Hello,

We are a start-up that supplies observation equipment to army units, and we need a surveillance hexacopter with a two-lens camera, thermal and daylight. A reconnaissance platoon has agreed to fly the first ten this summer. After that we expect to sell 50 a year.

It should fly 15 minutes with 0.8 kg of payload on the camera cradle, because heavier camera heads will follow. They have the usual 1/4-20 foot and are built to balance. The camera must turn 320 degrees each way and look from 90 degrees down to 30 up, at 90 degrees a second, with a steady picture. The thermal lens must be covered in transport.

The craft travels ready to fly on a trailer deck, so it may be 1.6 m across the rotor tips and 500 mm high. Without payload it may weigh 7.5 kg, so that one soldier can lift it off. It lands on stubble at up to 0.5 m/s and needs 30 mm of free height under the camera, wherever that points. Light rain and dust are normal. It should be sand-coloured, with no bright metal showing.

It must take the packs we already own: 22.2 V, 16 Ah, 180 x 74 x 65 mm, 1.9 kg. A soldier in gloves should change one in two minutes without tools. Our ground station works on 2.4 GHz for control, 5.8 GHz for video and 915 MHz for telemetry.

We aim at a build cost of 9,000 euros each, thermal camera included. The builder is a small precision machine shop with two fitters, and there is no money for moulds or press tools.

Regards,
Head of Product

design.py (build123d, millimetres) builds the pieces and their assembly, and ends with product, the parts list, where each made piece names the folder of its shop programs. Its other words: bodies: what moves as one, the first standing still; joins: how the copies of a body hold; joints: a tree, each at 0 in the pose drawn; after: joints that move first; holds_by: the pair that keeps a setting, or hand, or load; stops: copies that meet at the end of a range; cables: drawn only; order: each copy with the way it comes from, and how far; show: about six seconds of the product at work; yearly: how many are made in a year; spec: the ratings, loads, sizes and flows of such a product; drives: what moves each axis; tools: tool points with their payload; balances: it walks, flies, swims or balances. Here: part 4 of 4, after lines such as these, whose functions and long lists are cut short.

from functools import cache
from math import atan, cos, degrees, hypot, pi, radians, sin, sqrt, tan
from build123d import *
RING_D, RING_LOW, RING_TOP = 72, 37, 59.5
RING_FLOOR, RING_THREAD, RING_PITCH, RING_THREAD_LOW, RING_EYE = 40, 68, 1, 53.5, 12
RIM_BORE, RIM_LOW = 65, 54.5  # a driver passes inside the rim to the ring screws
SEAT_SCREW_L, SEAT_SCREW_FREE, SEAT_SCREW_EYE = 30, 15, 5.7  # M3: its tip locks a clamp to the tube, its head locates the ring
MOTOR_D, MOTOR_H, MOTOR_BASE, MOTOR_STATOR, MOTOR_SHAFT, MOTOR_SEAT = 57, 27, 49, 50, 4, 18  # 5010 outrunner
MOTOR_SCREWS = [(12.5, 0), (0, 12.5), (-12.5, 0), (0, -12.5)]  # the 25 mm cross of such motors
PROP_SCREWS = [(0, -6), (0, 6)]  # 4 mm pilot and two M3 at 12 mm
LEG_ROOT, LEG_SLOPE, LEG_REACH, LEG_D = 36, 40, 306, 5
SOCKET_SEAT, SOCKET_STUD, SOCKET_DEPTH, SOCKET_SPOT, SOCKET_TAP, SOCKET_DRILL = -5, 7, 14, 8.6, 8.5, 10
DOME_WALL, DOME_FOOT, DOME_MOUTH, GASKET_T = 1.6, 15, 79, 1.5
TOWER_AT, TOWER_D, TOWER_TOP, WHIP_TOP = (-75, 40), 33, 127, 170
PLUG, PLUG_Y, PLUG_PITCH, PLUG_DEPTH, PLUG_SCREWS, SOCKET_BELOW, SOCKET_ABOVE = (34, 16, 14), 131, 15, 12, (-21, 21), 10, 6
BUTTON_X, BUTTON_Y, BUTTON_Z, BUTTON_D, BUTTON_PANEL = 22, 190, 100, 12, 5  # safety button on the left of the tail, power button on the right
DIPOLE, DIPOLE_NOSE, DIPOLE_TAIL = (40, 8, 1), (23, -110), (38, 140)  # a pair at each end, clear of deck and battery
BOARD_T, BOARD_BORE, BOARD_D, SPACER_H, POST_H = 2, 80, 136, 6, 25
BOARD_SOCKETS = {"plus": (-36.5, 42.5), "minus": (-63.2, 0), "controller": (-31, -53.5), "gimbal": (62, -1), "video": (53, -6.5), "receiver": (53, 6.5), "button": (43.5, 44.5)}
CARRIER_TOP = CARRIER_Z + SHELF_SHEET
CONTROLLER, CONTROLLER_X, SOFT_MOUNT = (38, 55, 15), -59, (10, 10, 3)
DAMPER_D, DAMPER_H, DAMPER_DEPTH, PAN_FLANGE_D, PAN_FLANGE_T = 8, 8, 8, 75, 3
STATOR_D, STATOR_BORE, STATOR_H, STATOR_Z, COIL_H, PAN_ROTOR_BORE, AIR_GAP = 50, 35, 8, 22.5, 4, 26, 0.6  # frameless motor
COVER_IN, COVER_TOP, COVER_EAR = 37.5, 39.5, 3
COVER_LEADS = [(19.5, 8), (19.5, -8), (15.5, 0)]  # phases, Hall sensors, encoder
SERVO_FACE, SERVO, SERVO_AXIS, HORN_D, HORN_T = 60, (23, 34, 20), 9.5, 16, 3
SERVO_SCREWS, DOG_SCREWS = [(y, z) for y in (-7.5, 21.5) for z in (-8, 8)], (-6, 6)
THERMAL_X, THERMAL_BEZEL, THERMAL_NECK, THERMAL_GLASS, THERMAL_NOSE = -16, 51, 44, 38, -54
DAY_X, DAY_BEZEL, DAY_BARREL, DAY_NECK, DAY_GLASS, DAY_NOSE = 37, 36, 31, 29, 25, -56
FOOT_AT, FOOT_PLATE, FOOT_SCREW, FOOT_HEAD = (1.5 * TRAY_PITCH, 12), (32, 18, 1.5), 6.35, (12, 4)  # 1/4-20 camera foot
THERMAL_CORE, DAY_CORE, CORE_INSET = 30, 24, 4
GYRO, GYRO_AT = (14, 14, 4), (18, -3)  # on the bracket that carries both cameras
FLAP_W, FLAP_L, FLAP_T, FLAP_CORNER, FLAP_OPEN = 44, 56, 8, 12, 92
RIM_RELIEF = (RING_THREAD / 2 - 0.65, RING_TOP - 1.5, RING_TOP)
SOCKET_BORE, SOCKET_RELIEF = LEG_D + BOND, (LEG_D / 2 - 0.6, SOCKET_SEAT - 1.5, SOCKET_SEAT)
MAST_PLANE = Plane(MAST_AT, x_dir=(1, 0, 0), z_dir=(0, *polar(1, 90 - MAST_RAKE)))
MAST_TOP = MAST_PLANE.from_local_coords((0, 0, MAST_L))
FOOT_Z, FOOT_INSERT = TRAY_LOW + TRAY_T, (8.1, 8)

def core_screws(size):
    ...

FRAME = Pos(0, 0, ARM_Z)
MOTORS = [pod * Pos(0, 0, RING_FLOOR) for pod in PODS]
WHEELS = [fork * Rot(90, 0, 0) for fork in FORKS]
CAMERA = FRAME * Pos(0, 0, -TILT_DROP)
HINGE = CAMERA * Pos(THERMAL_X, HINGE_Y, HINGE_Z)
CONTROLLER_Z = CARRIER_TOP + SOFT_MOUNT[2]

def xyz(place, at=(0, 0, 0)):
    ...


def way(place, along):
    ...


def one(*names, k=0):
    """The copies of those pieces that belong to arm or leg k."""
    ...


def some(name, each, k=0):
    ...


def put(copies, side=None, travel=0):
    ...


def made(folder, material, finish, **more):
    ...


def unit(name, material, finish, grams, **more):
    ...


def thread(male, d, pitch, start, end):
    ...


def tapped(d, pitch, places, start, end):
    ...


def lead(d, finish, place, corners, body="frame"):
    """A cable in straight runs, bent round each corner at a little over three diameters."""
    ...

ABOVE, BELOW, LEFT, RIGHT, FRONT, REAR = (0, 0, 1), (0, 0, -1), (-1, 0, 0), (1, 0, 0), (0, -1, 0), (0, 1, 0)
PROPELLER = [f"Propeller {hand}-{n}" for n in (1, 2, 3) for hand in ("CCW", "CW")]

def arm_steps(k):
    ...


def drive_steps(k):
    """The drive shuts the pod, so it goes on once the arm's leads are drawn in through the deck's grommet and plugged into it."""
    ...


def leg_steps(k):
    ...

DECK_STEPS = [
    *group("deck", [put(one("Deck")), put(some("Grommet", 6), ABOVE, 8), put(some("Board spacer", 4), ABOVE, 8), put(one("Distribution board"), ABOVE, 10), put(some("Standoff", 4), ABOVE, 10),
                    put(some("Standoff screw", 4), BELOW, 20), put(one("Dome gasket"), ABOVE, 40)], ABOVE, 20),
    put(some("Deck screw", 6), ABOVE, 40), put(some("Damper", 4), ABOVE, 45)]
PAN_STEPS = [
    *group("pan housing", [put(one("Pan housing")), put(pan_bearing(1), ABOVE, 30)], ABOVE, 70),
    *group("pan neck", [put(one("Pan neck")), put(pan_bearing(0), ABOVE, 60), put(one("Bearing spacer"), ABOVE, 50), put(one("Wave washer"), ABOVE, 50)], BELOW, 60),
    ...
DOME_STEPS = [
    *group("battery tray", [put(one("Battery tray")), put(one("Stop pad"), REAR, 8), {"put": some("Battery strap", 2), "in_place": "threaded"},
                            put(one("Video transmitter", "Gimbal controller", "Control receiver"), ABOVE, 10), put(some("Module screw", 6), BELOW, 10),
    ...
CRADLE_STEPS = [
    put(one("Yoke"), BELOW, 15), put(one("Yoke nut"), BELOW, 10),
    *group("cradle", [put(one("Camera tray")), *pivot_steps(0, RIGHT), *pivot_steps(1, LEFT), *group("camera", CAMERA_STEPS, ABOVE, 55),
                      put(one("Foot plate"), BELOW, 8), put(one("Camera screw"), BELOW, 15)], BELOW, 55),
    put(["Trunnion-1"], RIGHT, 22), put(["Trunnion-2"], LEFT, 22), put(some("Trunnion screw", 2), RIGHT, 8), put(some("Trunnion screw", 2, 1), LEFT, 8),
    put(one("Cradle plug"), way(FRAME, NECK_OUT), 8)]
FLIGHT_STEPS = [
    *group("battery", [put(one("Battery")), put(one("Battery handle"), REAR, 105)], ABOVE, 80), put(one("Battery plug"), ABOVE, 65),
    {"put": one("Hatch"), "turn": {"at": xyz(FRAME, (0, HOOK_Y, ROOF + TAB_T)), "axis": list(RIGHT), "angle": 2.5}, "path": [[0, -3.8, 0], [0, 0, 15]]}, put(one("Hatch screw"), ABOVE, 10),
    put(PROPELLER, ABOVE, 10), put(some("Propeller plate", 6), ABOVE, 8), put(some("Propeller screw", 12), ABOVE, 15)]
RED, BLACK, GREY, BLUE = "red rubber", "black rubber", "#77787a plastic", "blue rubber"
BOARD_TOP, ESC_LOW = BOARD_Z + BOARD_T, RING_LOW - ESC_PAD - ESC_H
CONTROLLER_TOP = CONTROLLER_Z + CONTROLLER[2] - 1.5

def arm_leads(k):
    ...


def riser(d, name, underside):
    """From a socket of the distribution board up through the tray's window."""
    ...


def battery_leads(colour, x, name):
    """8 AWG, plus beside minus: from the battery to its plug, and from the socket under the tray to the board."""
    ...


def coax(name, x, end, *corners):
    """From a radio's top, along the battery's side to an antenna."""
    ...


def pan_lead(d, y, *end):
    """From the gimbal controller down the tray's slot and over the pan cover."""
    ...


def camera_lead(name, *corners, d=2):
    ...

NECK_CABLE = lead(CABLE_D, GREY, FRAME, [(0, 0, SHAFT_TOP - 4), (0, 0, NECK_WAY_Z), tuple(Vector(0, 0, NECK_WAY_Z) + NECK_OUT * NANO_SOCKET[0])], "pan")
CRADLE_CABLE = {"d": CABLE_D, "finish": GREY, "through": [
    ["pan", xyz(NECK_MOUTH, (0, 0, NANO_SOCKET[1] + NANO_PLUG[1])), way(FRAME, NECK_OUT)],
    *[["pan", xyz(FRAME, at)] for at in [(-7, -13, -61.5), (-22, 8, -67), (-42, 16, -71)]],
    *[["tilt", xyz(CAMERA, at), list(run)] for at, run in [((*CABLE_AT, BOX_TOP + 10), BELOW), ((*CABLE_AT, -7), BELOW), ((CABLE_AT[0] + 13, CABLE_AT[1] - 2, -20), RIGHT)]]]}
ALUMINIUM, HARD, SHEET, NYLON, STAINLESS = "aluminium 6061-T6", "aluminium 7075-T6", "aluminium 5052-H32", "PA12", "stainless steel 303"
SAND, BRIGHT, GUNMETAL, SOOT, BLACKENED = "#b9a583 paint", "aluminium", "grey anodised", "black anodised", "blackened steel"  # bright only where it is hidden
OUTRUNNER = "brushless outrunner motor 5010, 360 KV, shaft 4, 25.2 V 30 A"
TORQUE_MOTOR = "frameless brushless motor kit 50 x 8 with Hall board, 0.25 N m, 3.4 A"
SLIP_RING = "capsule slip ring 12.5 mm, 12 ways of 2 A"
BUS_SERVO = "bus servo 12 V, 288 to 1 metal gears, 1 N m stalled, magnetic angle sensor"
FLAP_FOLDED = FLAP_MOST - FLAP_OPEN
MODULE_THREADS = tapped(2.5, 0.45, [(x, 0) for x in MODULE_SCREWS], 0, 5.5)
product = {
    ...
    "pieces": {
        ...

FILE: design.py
        "Rib": made("rib", ALUMINIUM, GUNMETAL),
        "Brace clamp": made("brace_clamp", HARD, SOOT),
        "Pod": made("pod", NYLON, SAND),
        "Seat clamp": made("seat_clamp", ALUMINIUM, BRIGHT),
        "Motor ring": made("motor_ring", ALUMINIUM, GUNMETAL, threads=[thread(False, RING_THREAD, RING_PITCH, (0, 0, RING_TOP), (0, 0, RING_THREAD_LOW))]),
        "Motor rim": made("motor_rim", ALUMINIUM, SAND, threads=[thread(True, RING_THREAD, RING_PITCH, (0, 0, RIM_RELIEF[1]), (0, 0, RIM_LOW + 0.7))]),
        "Motor base": unit(OUTRUNNER, "aluminium 7075", "black anodised", 21, threads=tapped(3, 0.5, MOTOR_SCREWS, 0, 4)),
        "Motor stator": unit(OUTRUNNER, "copper on silicon steel", "copper", 75),
        "Motor bearing": unit(OUTRUNNER, "steel", "steel", 2),
        "Motor bell": unit(OUTRUNNER, "aluminium and steel", "grey anodised", 78, threads=tapped(3, 0.5, PROP_SCREWS, MOTOR_H, MOTOR_H - 4.4)),
        "Speed controller": unit("brushless speed controller 6S 40 A, potted against rain, with heat spreader", "aluminium and FR4", "black anodised", 22),
        "Thermal pad": unit("thermal pad 0.5 mm, 3 W/mK", "silicone", "#8fa6c4 plastic", 1.3),
        "Cable bush": unit("flanged rubber cable bush for a 10 mm hole", "rubber", "black rubber", 0.25),
        "Propeller CCW": unit("carbon propeller 400 x 137, counter-clockwise", "carbon fibre", "#262626 plastic", 36),
        "Propeller CW": unit("carbon propeller 400 x 137, clockwise", "carbon fibre", "#262626 plastic", 36),
        "Propeller plate": made("propeller_plate", SHEET, SOOT),

        "Leg socket": made("leg_socket", HARD, GUNMETAL, threads=[thread(True, LEG_D, 0.8, (0, 0, SOCKET_RELIEF[1]), (0, 0, SOCKET_SEAT - SOCKET_STUD))]),
        "Leg": unit("pultruded carbon rod 5 mm, cut to length", "carbon fibre", SAND, 8.5),
        "Junction": made("junction", NYLON, SAND),
        "Brace right": made("brace_right", HARD, SOOT),
        "Brace left": made("brace_left", HARD, SOOT),
        "Fork": made("fork", HARD, GUNMETAL),
        "Wheel": made("wheel", NYLON, "#3c3d40 plastic"),
        "Tyre": {"bought": "ORING 28x5", "finish": "black rubber"},
        "Axle": made("axle", STAINLESS, BLACKENED),

        "Deck": made("deck", ALUMINIUM, "#8d8672 paint"),
        "Grommet": unit("rubber sleeve grommet for a 10 mm hole in a 2 mm panel", "rubber", "black rubber", 0.4),
        "Board spacer": unit("aluminium round spacer M3 x 6, plain, outside 6", "aluminium", BRIGHT, 0.35),
        "Distribution board": made("distribution_board", "FR4", "green"),
        "Standoff": unit("brass standoff M3 x 25, tapped at both ends", "brass", "nickel", 4.6, threads=tapped(3, 0.5, [(0, 0)], 0, 8) + tapped(3, 0.5, [(0, 0)], POST_H, POST_H - 8)),
        "Battery tray": made("battery_tray", SHEET, BRIGHT),
        "Battery pad": made("battery_pad", "foam", "#2a2a2a plastic"),
        "Stop pad": made("stop_pad", "foam", "#2a2a2a plastic"),
        "Battery": unit("lithium polymer battery 6S 22.2 V 16 Ah 15 C, with protection board and thermistor", "lithium polymer", "#2f4f8f plastic", 1900),
        "Battery handle": unit("sewn webbing battery band 16 wide with a finger loop", "webbing", "#b3261e plastic", 7, flexible=True),
        "Battery strap": unit("hook and loop battery strap 16 x 400", "webbing", "#1b1b1b plastic", 7, flexible=True),
        "Soft mount": unit("self-adhesive gel damping pad 10 x 10 x 3", "silicone", "#d9d2b8 plastic", 0.3),
        "Flight controller": unit("flight controller 5 V 2.5 W with gyroscopes, accelerometers and barometer", "plastic and FR4", "#d8641e plastic", 38),
        "Video transmitter": unit("video transmitter 5.8 GHz 12 V 4 W with two coaxial antenna sockets", "aluminium and FR4", "red anodised", 11, threads=MODULE_THREADS),
        "Gimbal controller": unit("gimbal controller 12 to 26 V, three-phase driver 10 A, Hall, encoder and gyro inputs, servo bus", "aluminium and FR4", "black anodised", 16, threads=MODULE_THREADS),
        "Control receiver": unit("diversity radio control receiver 2.4 GHz 5 V with two coaxial antenna sockets", "plastic and FR4", "#202020 plastic", 6, threads=MODULE_THREADS),

        "Dome gasket": made("dome_gasket", "foam", "#2a2a2a plastic"),
        "Dome": made("dome", NYLON, SAND),
        "Hatch seal": unit("self-adhesive closed-cell foam tape 3 x 1.5, cut to length", "foam", "#2a2a2a plastic", 0.4),
        "Hatch": made("hatch", NYLON, SAND),
        "Hatch screw": unit("knurled thumb screw DIN 464 M3 x 6", "stainless steel", BLACKENED, 3.4, threads=[thread(True, 3, 0.5, (0, 0, 0), (0, 0, -6))]),
        "Compass mast": made("compass_mast", NYLON, SAND),
        "Satellite receiver": unit("sealed satellite receiver with compass, 5 V, self-adhesive", "plastic, ceramic and FR4", SAND, 18),
        "Link antenna": unit("self-adhesive dipole antenna 2.4 and 5.8 GHz", "FR4", "#202020 plastic", 0.6),
        "Antenna housing": made("antenna_housing", NYLON, SAND),
        "Telemetry radio": unit("telemetry radio 915 MHz 5 V with coaxial bulkhead", "aluminium and FR4", "black anodised", 7, threads=[thread(True, 6, 0.75, (0, 0, -0.5), (0, 0, 3))]),
        "Whip antenna": unit("whip antenna 915 MHz, base-loaded, screw-on", "steel", "#3a3a3a paint", 2, threads=tapped(6, 0.75, [(0, 0)], 0, 3.6)),
        "Safety button": unit("sealed push button 12 mm, safety switch, 5 V", "aluminium", "black anodised", 5, threads=[thread(True, BUTTON_D, 0.75, (0, 0, 0), (0, 0, -10))]),
        "Power button": unit("sealed latching push button 12 mm, 30 V 1 A", "aluminium", "red anodised", 5, threads=[thread(True, BUTTON_D, 0.75, (0, 0, 0), (0, 0, -10))]),
        "Battery socket": unit("keyed two-pole panel socket, 9 mm contacts, 180 A", "nylon and brass", "yellow plastic", 18),
        "Battery plug": unit("keyed two-pole anti-spark plug, 9 mm contacts, 180 A", "nylon and brass", "yellow plastic", 24),

        "Damper": unit("silicone damper 8 x 8, M3 stud and tapped hole", "silicone and steel", "#3d6fb0 plastic", 1.4, threads=[thread(True, 3, 0.5, (0, 0, 0), (0, 0, -8)), *tapped(3, 0.5, [(0, 0)], DAMPER_H, DAMPER_H - 5)]),
        "Pan housing": made("pan_housing", ALUMINIUM, BRIGHT),
        "Pan bearing outer ring": {"bought": "BEARING 6800"},
        "Pan bearing inner ring": {"bought": "BEARING 6800"},
        "Bearing spacer": made("bearing_spacer", ALUMINIUM, BRIGHT),
        "Wave washer": unit("wave spring washer for bearing 626, 18.6 x 15.3 x 0.25, 25 N", "spring steel", "bright steel", 0.172, flexible=True),
        "Pan stator": unit(TORQUE_MOTOR, "laminated silicon steel", "steel", 39.6),
        "Pan windings": unit(TORQUE_MOTOR, "copper, potted", "copper", 43),
        "Pan Hall board": unit(TORQUE_MOTOR, "glass-epoxy board", "green", 1.9),
        "Pan rotor": unit(TORQUE_MOTOR, "steel ring with neodymium magnets", "nickel", 32.5),
        "Rotor hub": made("rotor_hub", ALUMINIUM, BRIGHT),
        "Rotor key": unit("round-ended key 2 x 2 x 8 to DIN 6885", "steel C45", "steel", 0.24),
        "Encoder ring": unit("target ring 33 x 26 of an absolute inductive encoder, one period a turn", "FR4", "green", 1.2),
        "Encoder reader": unit("coil ring 35 x 25 of an absolute inductive encoder, 5 V, 14 bit", "FR4", "green", 1.9),
        "Pan cover": made("pan_cover", NYLON, "#d9d9d4 plastic"),
        "Slip ring": unit(SLIP_RING, "plastic and gold contacts", "black plastic", 5),
        "Slip ring rotor": unit(SLIP_RING, "plastic and gold rings", "black plastic", 1),
        "Pan neck": made("pan_neck", HARD, GUNMETAL),
        "Cradle socket": unit("sealed nano circular socket, 8 ways of 1 A, keyed", "brass and plastic", "#1d1d1f paint", 0.5),
        "Cradle plug": unit("sealed nano circular plug, 8 ways of 1 A, keyed, latching", "brass and plastic", GREY, 0.7),

        "Yoke": made("yoke", SHEET, GUNMETAL),
        "Trunnion": made("trunnion", STAINLESS, BLACKENED),
        "Camera tray": made("camera_tray", SHEET, GUNMETAL),
        "Pivot block": made("pivot_block", ALUMINIUM, GUNMETAL),
        "Tilt bearing outer ring": {"bought": "BEARING 688"},
        "Tilt bearing inner ring": {"bought": "BEARING 688"},
        "Foot plate": made("foot_plate", SHEET, GUNMETAL),
        "Camera screw": unit("camera screw 1/4-20 x 10, slotted", "stainless steel", BLACKENED, 5.7, threads=[thread(True, FOOT_SCREW, 1.27, (0, 0, 0), (0, 0, -10))]),
        "Foot insert": unit("knurled brass heat-set insert 1/4-20 x 8", "brass", "brass", 1.3, threads=tapped(FOOT_SCREW, 1.27, [(0, 0)], 0, -FOOT_INSERT[1])),

        "Camera base": made("camera_base", NYLON, SAND),
        "Camera top": made("camera_top", NYLON, SAND),
        "Camera bracket": made("camera_bracket", SHEET, BRIGHT),
        "Thermal camera": unit("thermal camera core 640 x 512, 5 V 1.2 W", "aluminium", "black anodised", 62, threads=tapped(2, 0.4, core_screws(THERMAL_CORE), 0, 5)),
        "Daylight camera": unit("daylight camera module 1080p, 5 V 1 W", "aluminium", "black anodised", 18, threads=tapped(2, 0.4, core_screws(DAY_CORE), 0, 5)),
        "Tilt servo": unit(BUS_SERVO, "aluminium", "black anodised", 22, threads=tapped(2, 0.4, SERVO_SCREWS, 0, -5)),
        "Tilt servo horn": unit(BUS_SERVO, "aluminium", BRIGHT, 2, threads=tapped(2, 0.4, [(0, y) for y in DOG_SCREWS], HORN_T, 0.1)),
        "Drive dog": made("drive_dog", STAINLESS, "stainless steel"),
        "Coupler": made("coupler", "acetal (POM)", "black plastic"),
        "Coupler seal": made("coupler_seal", "foam", "#2a2a2a plastic"),
        "Camera gyro": unit("three-axis gyroscope and accelerometer for a gimbal controller, 5 V, self-adhesive", "plastic and FR4", "#202020 plastic", 1.2),
        "Camera board": made("camera_board", "FR4", "green"),
        "Thermal bezel": made("thermal_bezel", ALUMINIUM, SOOT),
        "Day bezel": made("day_bezel", ALUMINIUM, SOOT),
        "Thermal lens": unit("coated afocal germanium meniscus 38 mm", "germanium", "#2c5a34 plastic", 18),
        "Day lens": unit("coated afocal glass meniscus 25 mm", "glass", "#2c5a34 plastic", 3.7),
        "Breather": unit("barbed push-in membrane breather 3.5 mm", "rubber", "black rubber", 0.3),
        "Strain relief": unit("snap-in strain relief for a 6 mm hole, moulded on its cable", "rubber", "black rubber", 0.2),
        "Lens flap": made("lens_flap", NYLON, SAND),
        "Flap pin": unit("slotted spring pin ISO 8752 2 x 24", "stainless spring steel", BLACKENED, 0.36),

        "Ring screw": {"bought": "ISO4762 M2.5x8", "material": "stainless steel", "finish": BLACKENED},  # the bell's magnets don't draw it
        **{name: {"bought": size, "material": "stainless steel", "finish": BLACKENED} for name, size in {  # outside, where zinc would shine
            "Brace nut": "ISO4032 M2.5", "Yoke nut": "ISO4035 M8x0.75", "Trunnion screw": "ISO7045 M2x4", "Antenna housing screw": "TAPPING 2.2x6.5"}.items()},

        **{name: {"bought": size} for size, names in {
            "ISO10642 M4x12": ["Arm screw"],
            "ISO10642 M3x6": ["Motor screw"],
            "ISO10642 M2.5x8": ["Deck screw", "Dome screw"],
            "ISO10642 M2x6": ["Block screw"],
            f"ISO4762 M3x{SEAT_SCREW_L}": ["Seat screw"],
            "ISO4762 M3x10": ["Pan housing screw"],
            "ISO4762 M2.5x12": ["Brace screw", "Pinch screw"],
            "ISO4762 M2.5x8": ["Case screw"],
            "ISO4762 M2x5": ["Speed controller screw"],
            "ISO7380 M3x16": ["Standoff screw"],
            "ISO7380 M3x12": ["Propeller screw"],
            "ISO7380 M3x8": ["Tray screw"],
            "ISO7380 M2.5x6": ["Module screw", "Bracket screw"],
            "ISO7045 M2x4": ["Core screw", "Servo screw", "Dog screw"],
            "TAPPING 2.2x6.5": ["Socket screw", "Slip ring screw", "Camera board screw"],
            "ISO4035 M12x0.75": ["Button nut"],
            "ISO4035 M10x0.75": ["Shaft nut"],
            "INSERT M2.5x4": ["Pod insert", "Dome insert", "Case insert", "Bracket insert"],
            "INSERT M3x4": ["Hatch insert"],
            "DIN6799 2.3": ["Axle clip"],
        }.items() for name in names},
    },
    "bodies": {
        "frame": ["Hub-1"],
        **{f"rotor {k + 1}": [PROPELLER[k], *one("Motor bell", "Propeller plate", k=k), *some("Propeller screw", 2, k)] for k in range(6)},
        "pan": [*one("Pan neck", "Bearing spacer", "Rotor hub", "Pan rotor", "Rotor key", "Shaft nut", "Encoder ring", "Slip ring rotor", "Yoke", "Yoke nut", "Tilt servo horn", "Drive dog", "Coupler", "Cradle socket", "Cradle plug"),
                *some("Pan bearing inner ring", 2), *some("Trunnion", 2), *some("Trunnion screw", 4), *some("Tilt bearing inner ring", 2), *some("Dog screw", 2)],
        "tilt": [*one("Camera tray", "Foot plate", "Camera screw", "Foot insert", "Camera base", "Camera top", "Camera bracket", "Thermal camera", "Daylight camera", "Tilt servo", "Camera board",
                      "Thermal bezel", "Thermal lens", "Day bezel", "Day lens", "Breather", "Strain relief", "Coupler seal", "Camera gyro", "Flap pin"),
                 *[copy for name in ("Pivot block", "Tilt bearing outer ring", "Camera board screw") for copy in some(name, 2)], *some("Bracket insert", 3), *some("Bracket screw", 3),
                 *[copy for name in ("Block screw", "Case insert", "Case screw", "Core screw", "Servo screw") for copy in some(name, 4)]],
        "flap": ["Lens flap-1"],
        **{f"wheel {k + 1}": one("Wheel", "Tyre", k=k) for k in range(3)},
    },
    # Every screw, stud and nut but the hatch's thumb screw is set with removable threadlocker, which is listed as no join; the motor rims are tightened dry with a pin spanner
    # The camera's seam, and its top on both bezels, are bedded in non-setting sealant
    # Each "press" of an insert is a knurled bush melted into the nylon; that of a tyre is a ring stretched into its groove
    # The "press" of the battery plug, the cradle plug and the flap's pin is the grip of sprung parts, which come out again
    # Brace screws are tightened to 0.25 N m in plain nuts: a clamp then holds 4.4 N m on its tube, where a landing asks 1.45, and its band bears 220 MPa.
    "joins": [
        ["Hub boss-1", "Hub-1", "glue"],
        *[[*one(sleeve, "Arm tube", k=k), "glue"] for k in range(6) for sleeve in ("Root sleeve", "Tip sleeve")],
        *[[*one("Cross bush", "Root sleeve", k=k), "glue"] for k in range(6)],
        *[[clamp, f"Arm tube-{k + 1}", "clamp"] for k in range(6) for clamp in one("Brace clamp", k=k) + some("Seat clamp", 2, k)],
        *[[bush, seat, "glue"] for k in range(6) for bush, seat in zip(some("Cable bush", 2, k), one("Arm tube", "Motor ring", k=k))],
        *[[insert, f"Pod-{k + 1}", "press"] for k in range(6) for insert in some("Pod insert", 2, k)],
        *[[*one(a, b, k=k), "glue"] for k in range(3) for a, b in (("Leg", "Leg socket"), ("Junction", "Leg"), ("Fork", "Leg"), ("Brace right", "Junction"), ("Brace left", "Junction"))],
        *[[*one("Tyre", "Wheel", k=k), "press"] for k in range(3)],
        *[[insert, "Dome-1", "press"] for insert in some("Dome insert", 4) + one("Hatch insert")],
        *[[copy, "Dome-1", "glue"] for copy in some("Link antenna", 4) + some("Stop pad", 3)[1:] + one("Hatch seal", "Compass mast")],
        *[[insert, "Camera base-1", "press"] for insert in some("Case insert", 4) + some("Bracket insert", 3) + one("Foot insert")],
        *[[copy, "Camera base-1", "glue"] for copy in one("Thermal bezel", "Day bezel", "Coupler seal")],
        *[[mount, other, "glue"] for mount in some("Soft mount", 4) for other in one("Battery tray", "Flight controller")],
        *[[strap, other, "tie"] for strap in some("Battery strap", 2) for other in one("Battery", "Battery tray")],
        ["Battery handle-1", "Battery-1", "tie"],
        *[[*one(a, b), "glue"] for a, b in (("Battery pad", "Battery tray"), ("Stop pad", "Battery tray"), ("Dome gasket", "Deck"), ("Satellite receiver", "Compass mast"), ("Pan stator", "Pan housing"), ("Pan rotor", "Rotor hub"),
                                            ("Encoder ring", "Rotor hub"), ("Encoder reader", "Pan cover"), ("Slip ring rotor", "Pan neck"), ("Cradle socket", "Pan neck"), ("Camera gyro", "Camera bracket"),
                                            ("Thermal lens", "Thermal bezel"), ("Day lens", "Day bezel"))],
        *[[*one(a, b), "press"] for a, b in (("Battery plug", "Battery socket"), ("Cradle plug", "Cradle socket"), ("Flap pin", "Camera top"))],
        *[[copy, "Camera top-1", "snap"] for copy in one("Breather", "Strain relief")],
        ["Pan bearing outer ring-2", "Pan housing-1", "press"],
        *[[*one("Tilt bearing outer ring", "Pivot block", k=k), "press"] for k in range(2)],
    ],
    "joints": [
        *[{"name": f"rotor {k + 1}", "type": "hinge", "on": "frame", "moves": f"rotor {k + 1}", "at": xyz(MOTORS[k], (0, 0, MOTOR_H / 2)), "axis": [0, 0, (-1) ** k]} for k in range(6)],
        # The flap is shut for transport and folded back onto the housing for flight; so folded, it clears legs, yoke and ground at every pan and tilt.
        {"name": "pan", "type": "hinge", "on": "frame", "moves": "pan", "at": xyz(FRAME), "axis": [0, 0, 1], "range": [-320, 320], "after": {"flap": FLAP_FOLDED}},
        {"name": "tilt", "type": "hinge", "on": "pan", "moves": "tilt", "at": xyz(CAMERA), "axis": [-1, 0, 0], "range": [-90, 30], "after": {"flap": FLAP_FOLDED}},
        {"name": "flap", "type": "hinge", "on": "tilt", "moves": "flap", "at": xyz(HINGE), "axis": [-1, 0, 0], "range": [-FLAP_OPEN, FLAP_FOLDED], "holds_by": ["Flap pin-1", "Lens flap-1"]},
        *[{"name": f"wheel {k + 1}", "type": "hinge", "on": "frame", "moves": f"wheel {k + 1}", "at": xyz(WHEELS[k]), "axis": way(WHEELS[k], ABOVE)} for k in range(3)],
    ],
    "stops": [
        {"joint": "flap", "at": -FLAP_OPEN, "between": ["Lens flap-1", "Thermal bezel-1"]},
        {"joint": "flap", "at": FLAP_FOLDED, "between": ["Lens flap-1", "Camera top-1"]},
    ],
    "drives": [
        *[{"joint": f"rotor {k + 1}", "by": one("Motor stator", "Motor bell", k=k), "rated": 0.45, "peak": 0.75, "speed": 36000} for k in range(6)],
        {"joint": "pan", "by": ["Pan stator-1", "Pan rotor-1"], "rated": 0.25, "peak": 0.4, "speed": 90},
        {"joint": "tilt", "by": ["Tilt servo horn-1", "Tilt servo-1"], "rated": 0.33, "peak": 1, "speed": 90},
    ],
    # 0.8 kg is all that the cradle may carry, balanced on the tilt axis; here it is counted on top of the camera drawn
    "tools": [{"on": "Camera tray-1", "at": xyz(CAMERA), "payload_kg": 0.8}],
    # Rails: 22.2 V from the protected battery (240 A), through the 180 A anti-spark plug and 8 AWG leads to the distribution board. Hover takes 34 A; full thrust,
    # 162 N or twice the weight with payload, takes 127 A, and the drives' peak torque 170 A, for which plug, leads, main switch and planes are sized.
    # Main switch: five MOSFETs in the board's minus lead cut every drive when the power button is latched in. They are on while its lead is open, so a broken lead stops no rotor in flight.
    # A shunt behind them gives the flight controller the battery's current, by which it counts the charge and corrects the compass.
    # 12 V 2 A and 5 V 2 A from the board's two converters, behind fuses of 4 and 1.5 A; 5 V 0.5 A for the two cameras and the gyro from the camera board's converter.
    # Rotor motors: each from its 40 A speed controller by three phases; the controller takes its signal and 22.2 V (21 A at full thrust, 28 A peak) through the arm, from an XT60 behind a 30 A blade fuse.
    # Each arm's leads are drawn in from the hub by their pod ends: two 3.5 mm bullets and a two-way signal plug.
    # They are cut 60 mm longer than their way, to reach the lifted drive, and the slip ring's leads 15 mm; the spare length lies in tube and neck
    # Pan motor: three phases of 5.4 A at most from the gimbal controller, which takes 22.2 V behind the 4 A fuse; Hall sensors and absolute encoder by a lead each.
    # Tilt servo, cameras and gyro: 12 V, servo bus, video and the gyro's two wires through the slip ring, the cradle plug and the cradle cable to the camera board. The gimbal controller steadies both axes on that gyro.
    # Satellite receiver, telemetry radio and safety button: the flight controller, which gives no motor signal until the button is set.
    # Video transmitter and control receiver: each has one antenna in the nose and one in the tail. The leads of all that sits in the dome unplug through the roof.
    "cables": [
        *battery_leads(RED, PLUG_PITCH / 2, "plus"), *battery_leads(BLACK, -PLUG_PITCH / 2, "minus"),
        *[cable for k in range(6) for cable in arm_leads(k)],
        riser(4, "controller", CONTROLLER_Z), riser(3, "gimbal", CARRIER_TOP), riser(3, "video", CARRIER_TOP), riser(3, "receiver", CARRIER_TOP),
        lead(2.5, GREY, FRAME, [(CONTROLLER_X + 10, 16.5, CONTROLLER_TOP), (CONTROLLER_X + 10, 16.5, 80), (-45, 40, 80), (-45, 165, 80), (46, 165, 80), (46, 137, 88.8), tuple(MAST_PLANE.from_local_coords((0, 0, -6))), tuple(MAST_TOP)]),
        coax("video", 48, -1, (48, -92), (DIPOLE_NOSE[0], DIPOLE_NOSE[1])), coax("receiver", 50, -1, (50, -92), (30, -100), (-DIPOLE_NOSE[0], -100), (-DIPOLE_NOSE[0], DIPOLE_NOSE[1])),
        coax("video", 52, 1, (52, 110), DIPOLE_TAIL), coax("receiver", 54, 1, (54, 122), (50, 171), (-DIPOLE_TAIL[0], 171), (-DIPOLE_TAIL[0], DIPOLE_TAIL[1])),
        lead(2.5, GREY, FRAME, [(CONTROLLER_X - 10, 16.5, CONTROLLER_TOP), (CONTROLLER_X - 10, 16.5, 73), (*TOWER_AT, 90), (*TOWER_AT, TOWER_TOP - DOME_WALL - 22)]),
        *[lead(2, GREY, FRAME, [(x, y, z), (x, y, BUTTON_Z), (s * 47, BUTTON_Y - 20, BUTTON_Z), (s * (BUTTON_X + 4.5), BUTTON_Y - 13.5, BUTTON_Z)])
          for s, x, y, z in ((-1, CONTROLLER_X + 10, 5.5, CONTROLLER_TOP), (1, *BOARD_SOCKETS["button"], BOARD_TOP))],
        *[pan_lead(d, y + dy, (x, y + dy, 45), (x, y + dy, STATOR_Z + STATOR_H + COIL_H + 1.2))
          for (x, y), d, row in ((COVER_LEADS[0], 1.3, (-1.35, 0, 1.35)), (COVER_LEADS[1], 2, (0,))) for dy in row],
        pan_lead(1.5, 0, (*COVER_LEADS[2], 45), (*COVER_LEADS[2], COVER_IN)),
        pan_lead(2, 3.5, (5.2, 3.5, 45)),
        NECK_CABLE, CRADLE_CABLE,
        camera_lead("thermal", (THERMAL_X - THERMAL_CORE / 2, 6, 0)),
        camera_lead("gyro", (GYRO_AT[0] - GYRO[0] / 2, -6, -17.3), d=1.6),
        camera_lead("day", (6, 0, 17.5), (15, -19, 4), (DAY_X - DAY_CORE / 2, -19, 4)),
        camera_lead("servo", (8, -12, 17.5), (24, 6, 0), (SERVO_FACE - SERVO[0], 6, 0)),
    ],
    "order": [
        put(one("Hub")), put(one("Hub boss"), BELOW, 20),
        *[step for k in range(6) for step in arm_steps(k)],
        *DECK_STEPS,
        *[step for k in range(6) for step in drive_steps(k)],
        *PAN_STEPS, *DOME_STEPS,
        *[step for k in range(3) for step in leg_steps(k)],
        put(some("Brace screw", 6), BELOW, 15), put(some("Brace nut", 6), ABOVE, 8),
        *CRADLE_STEPS, *FLIGHT_STEPS,
    ],
    "show": [
        {"move": {"flap": FLAP_FOLDED}, "seconds": 1},
        *[{"move": {**{f"rotor {k + 1}": 750 * n for k in range(6)}, "pan": pan, "tilt": tilt}, "seconds": 1.1, "steady": True}
          for n, (pan, tilt) in enumerate([(45, 30), (-70, -35), (60, -90), (170, -30), (0, 0)], 1)]],
    "spec": {"grams": 6300, "volts": 22.2, "run_hours": 0.25,
             "loads": [{"on": "Motor ring-1", "newtons": 27, "way": list(ABOVE)},  # one rotor at 6000 rpm
                       {"on": "Wheel-1", "newtons": 94, "way": list(ABOVE)}]},  # landing at 0.5 m/s with payload; legs this slim don't bear a free fall
}
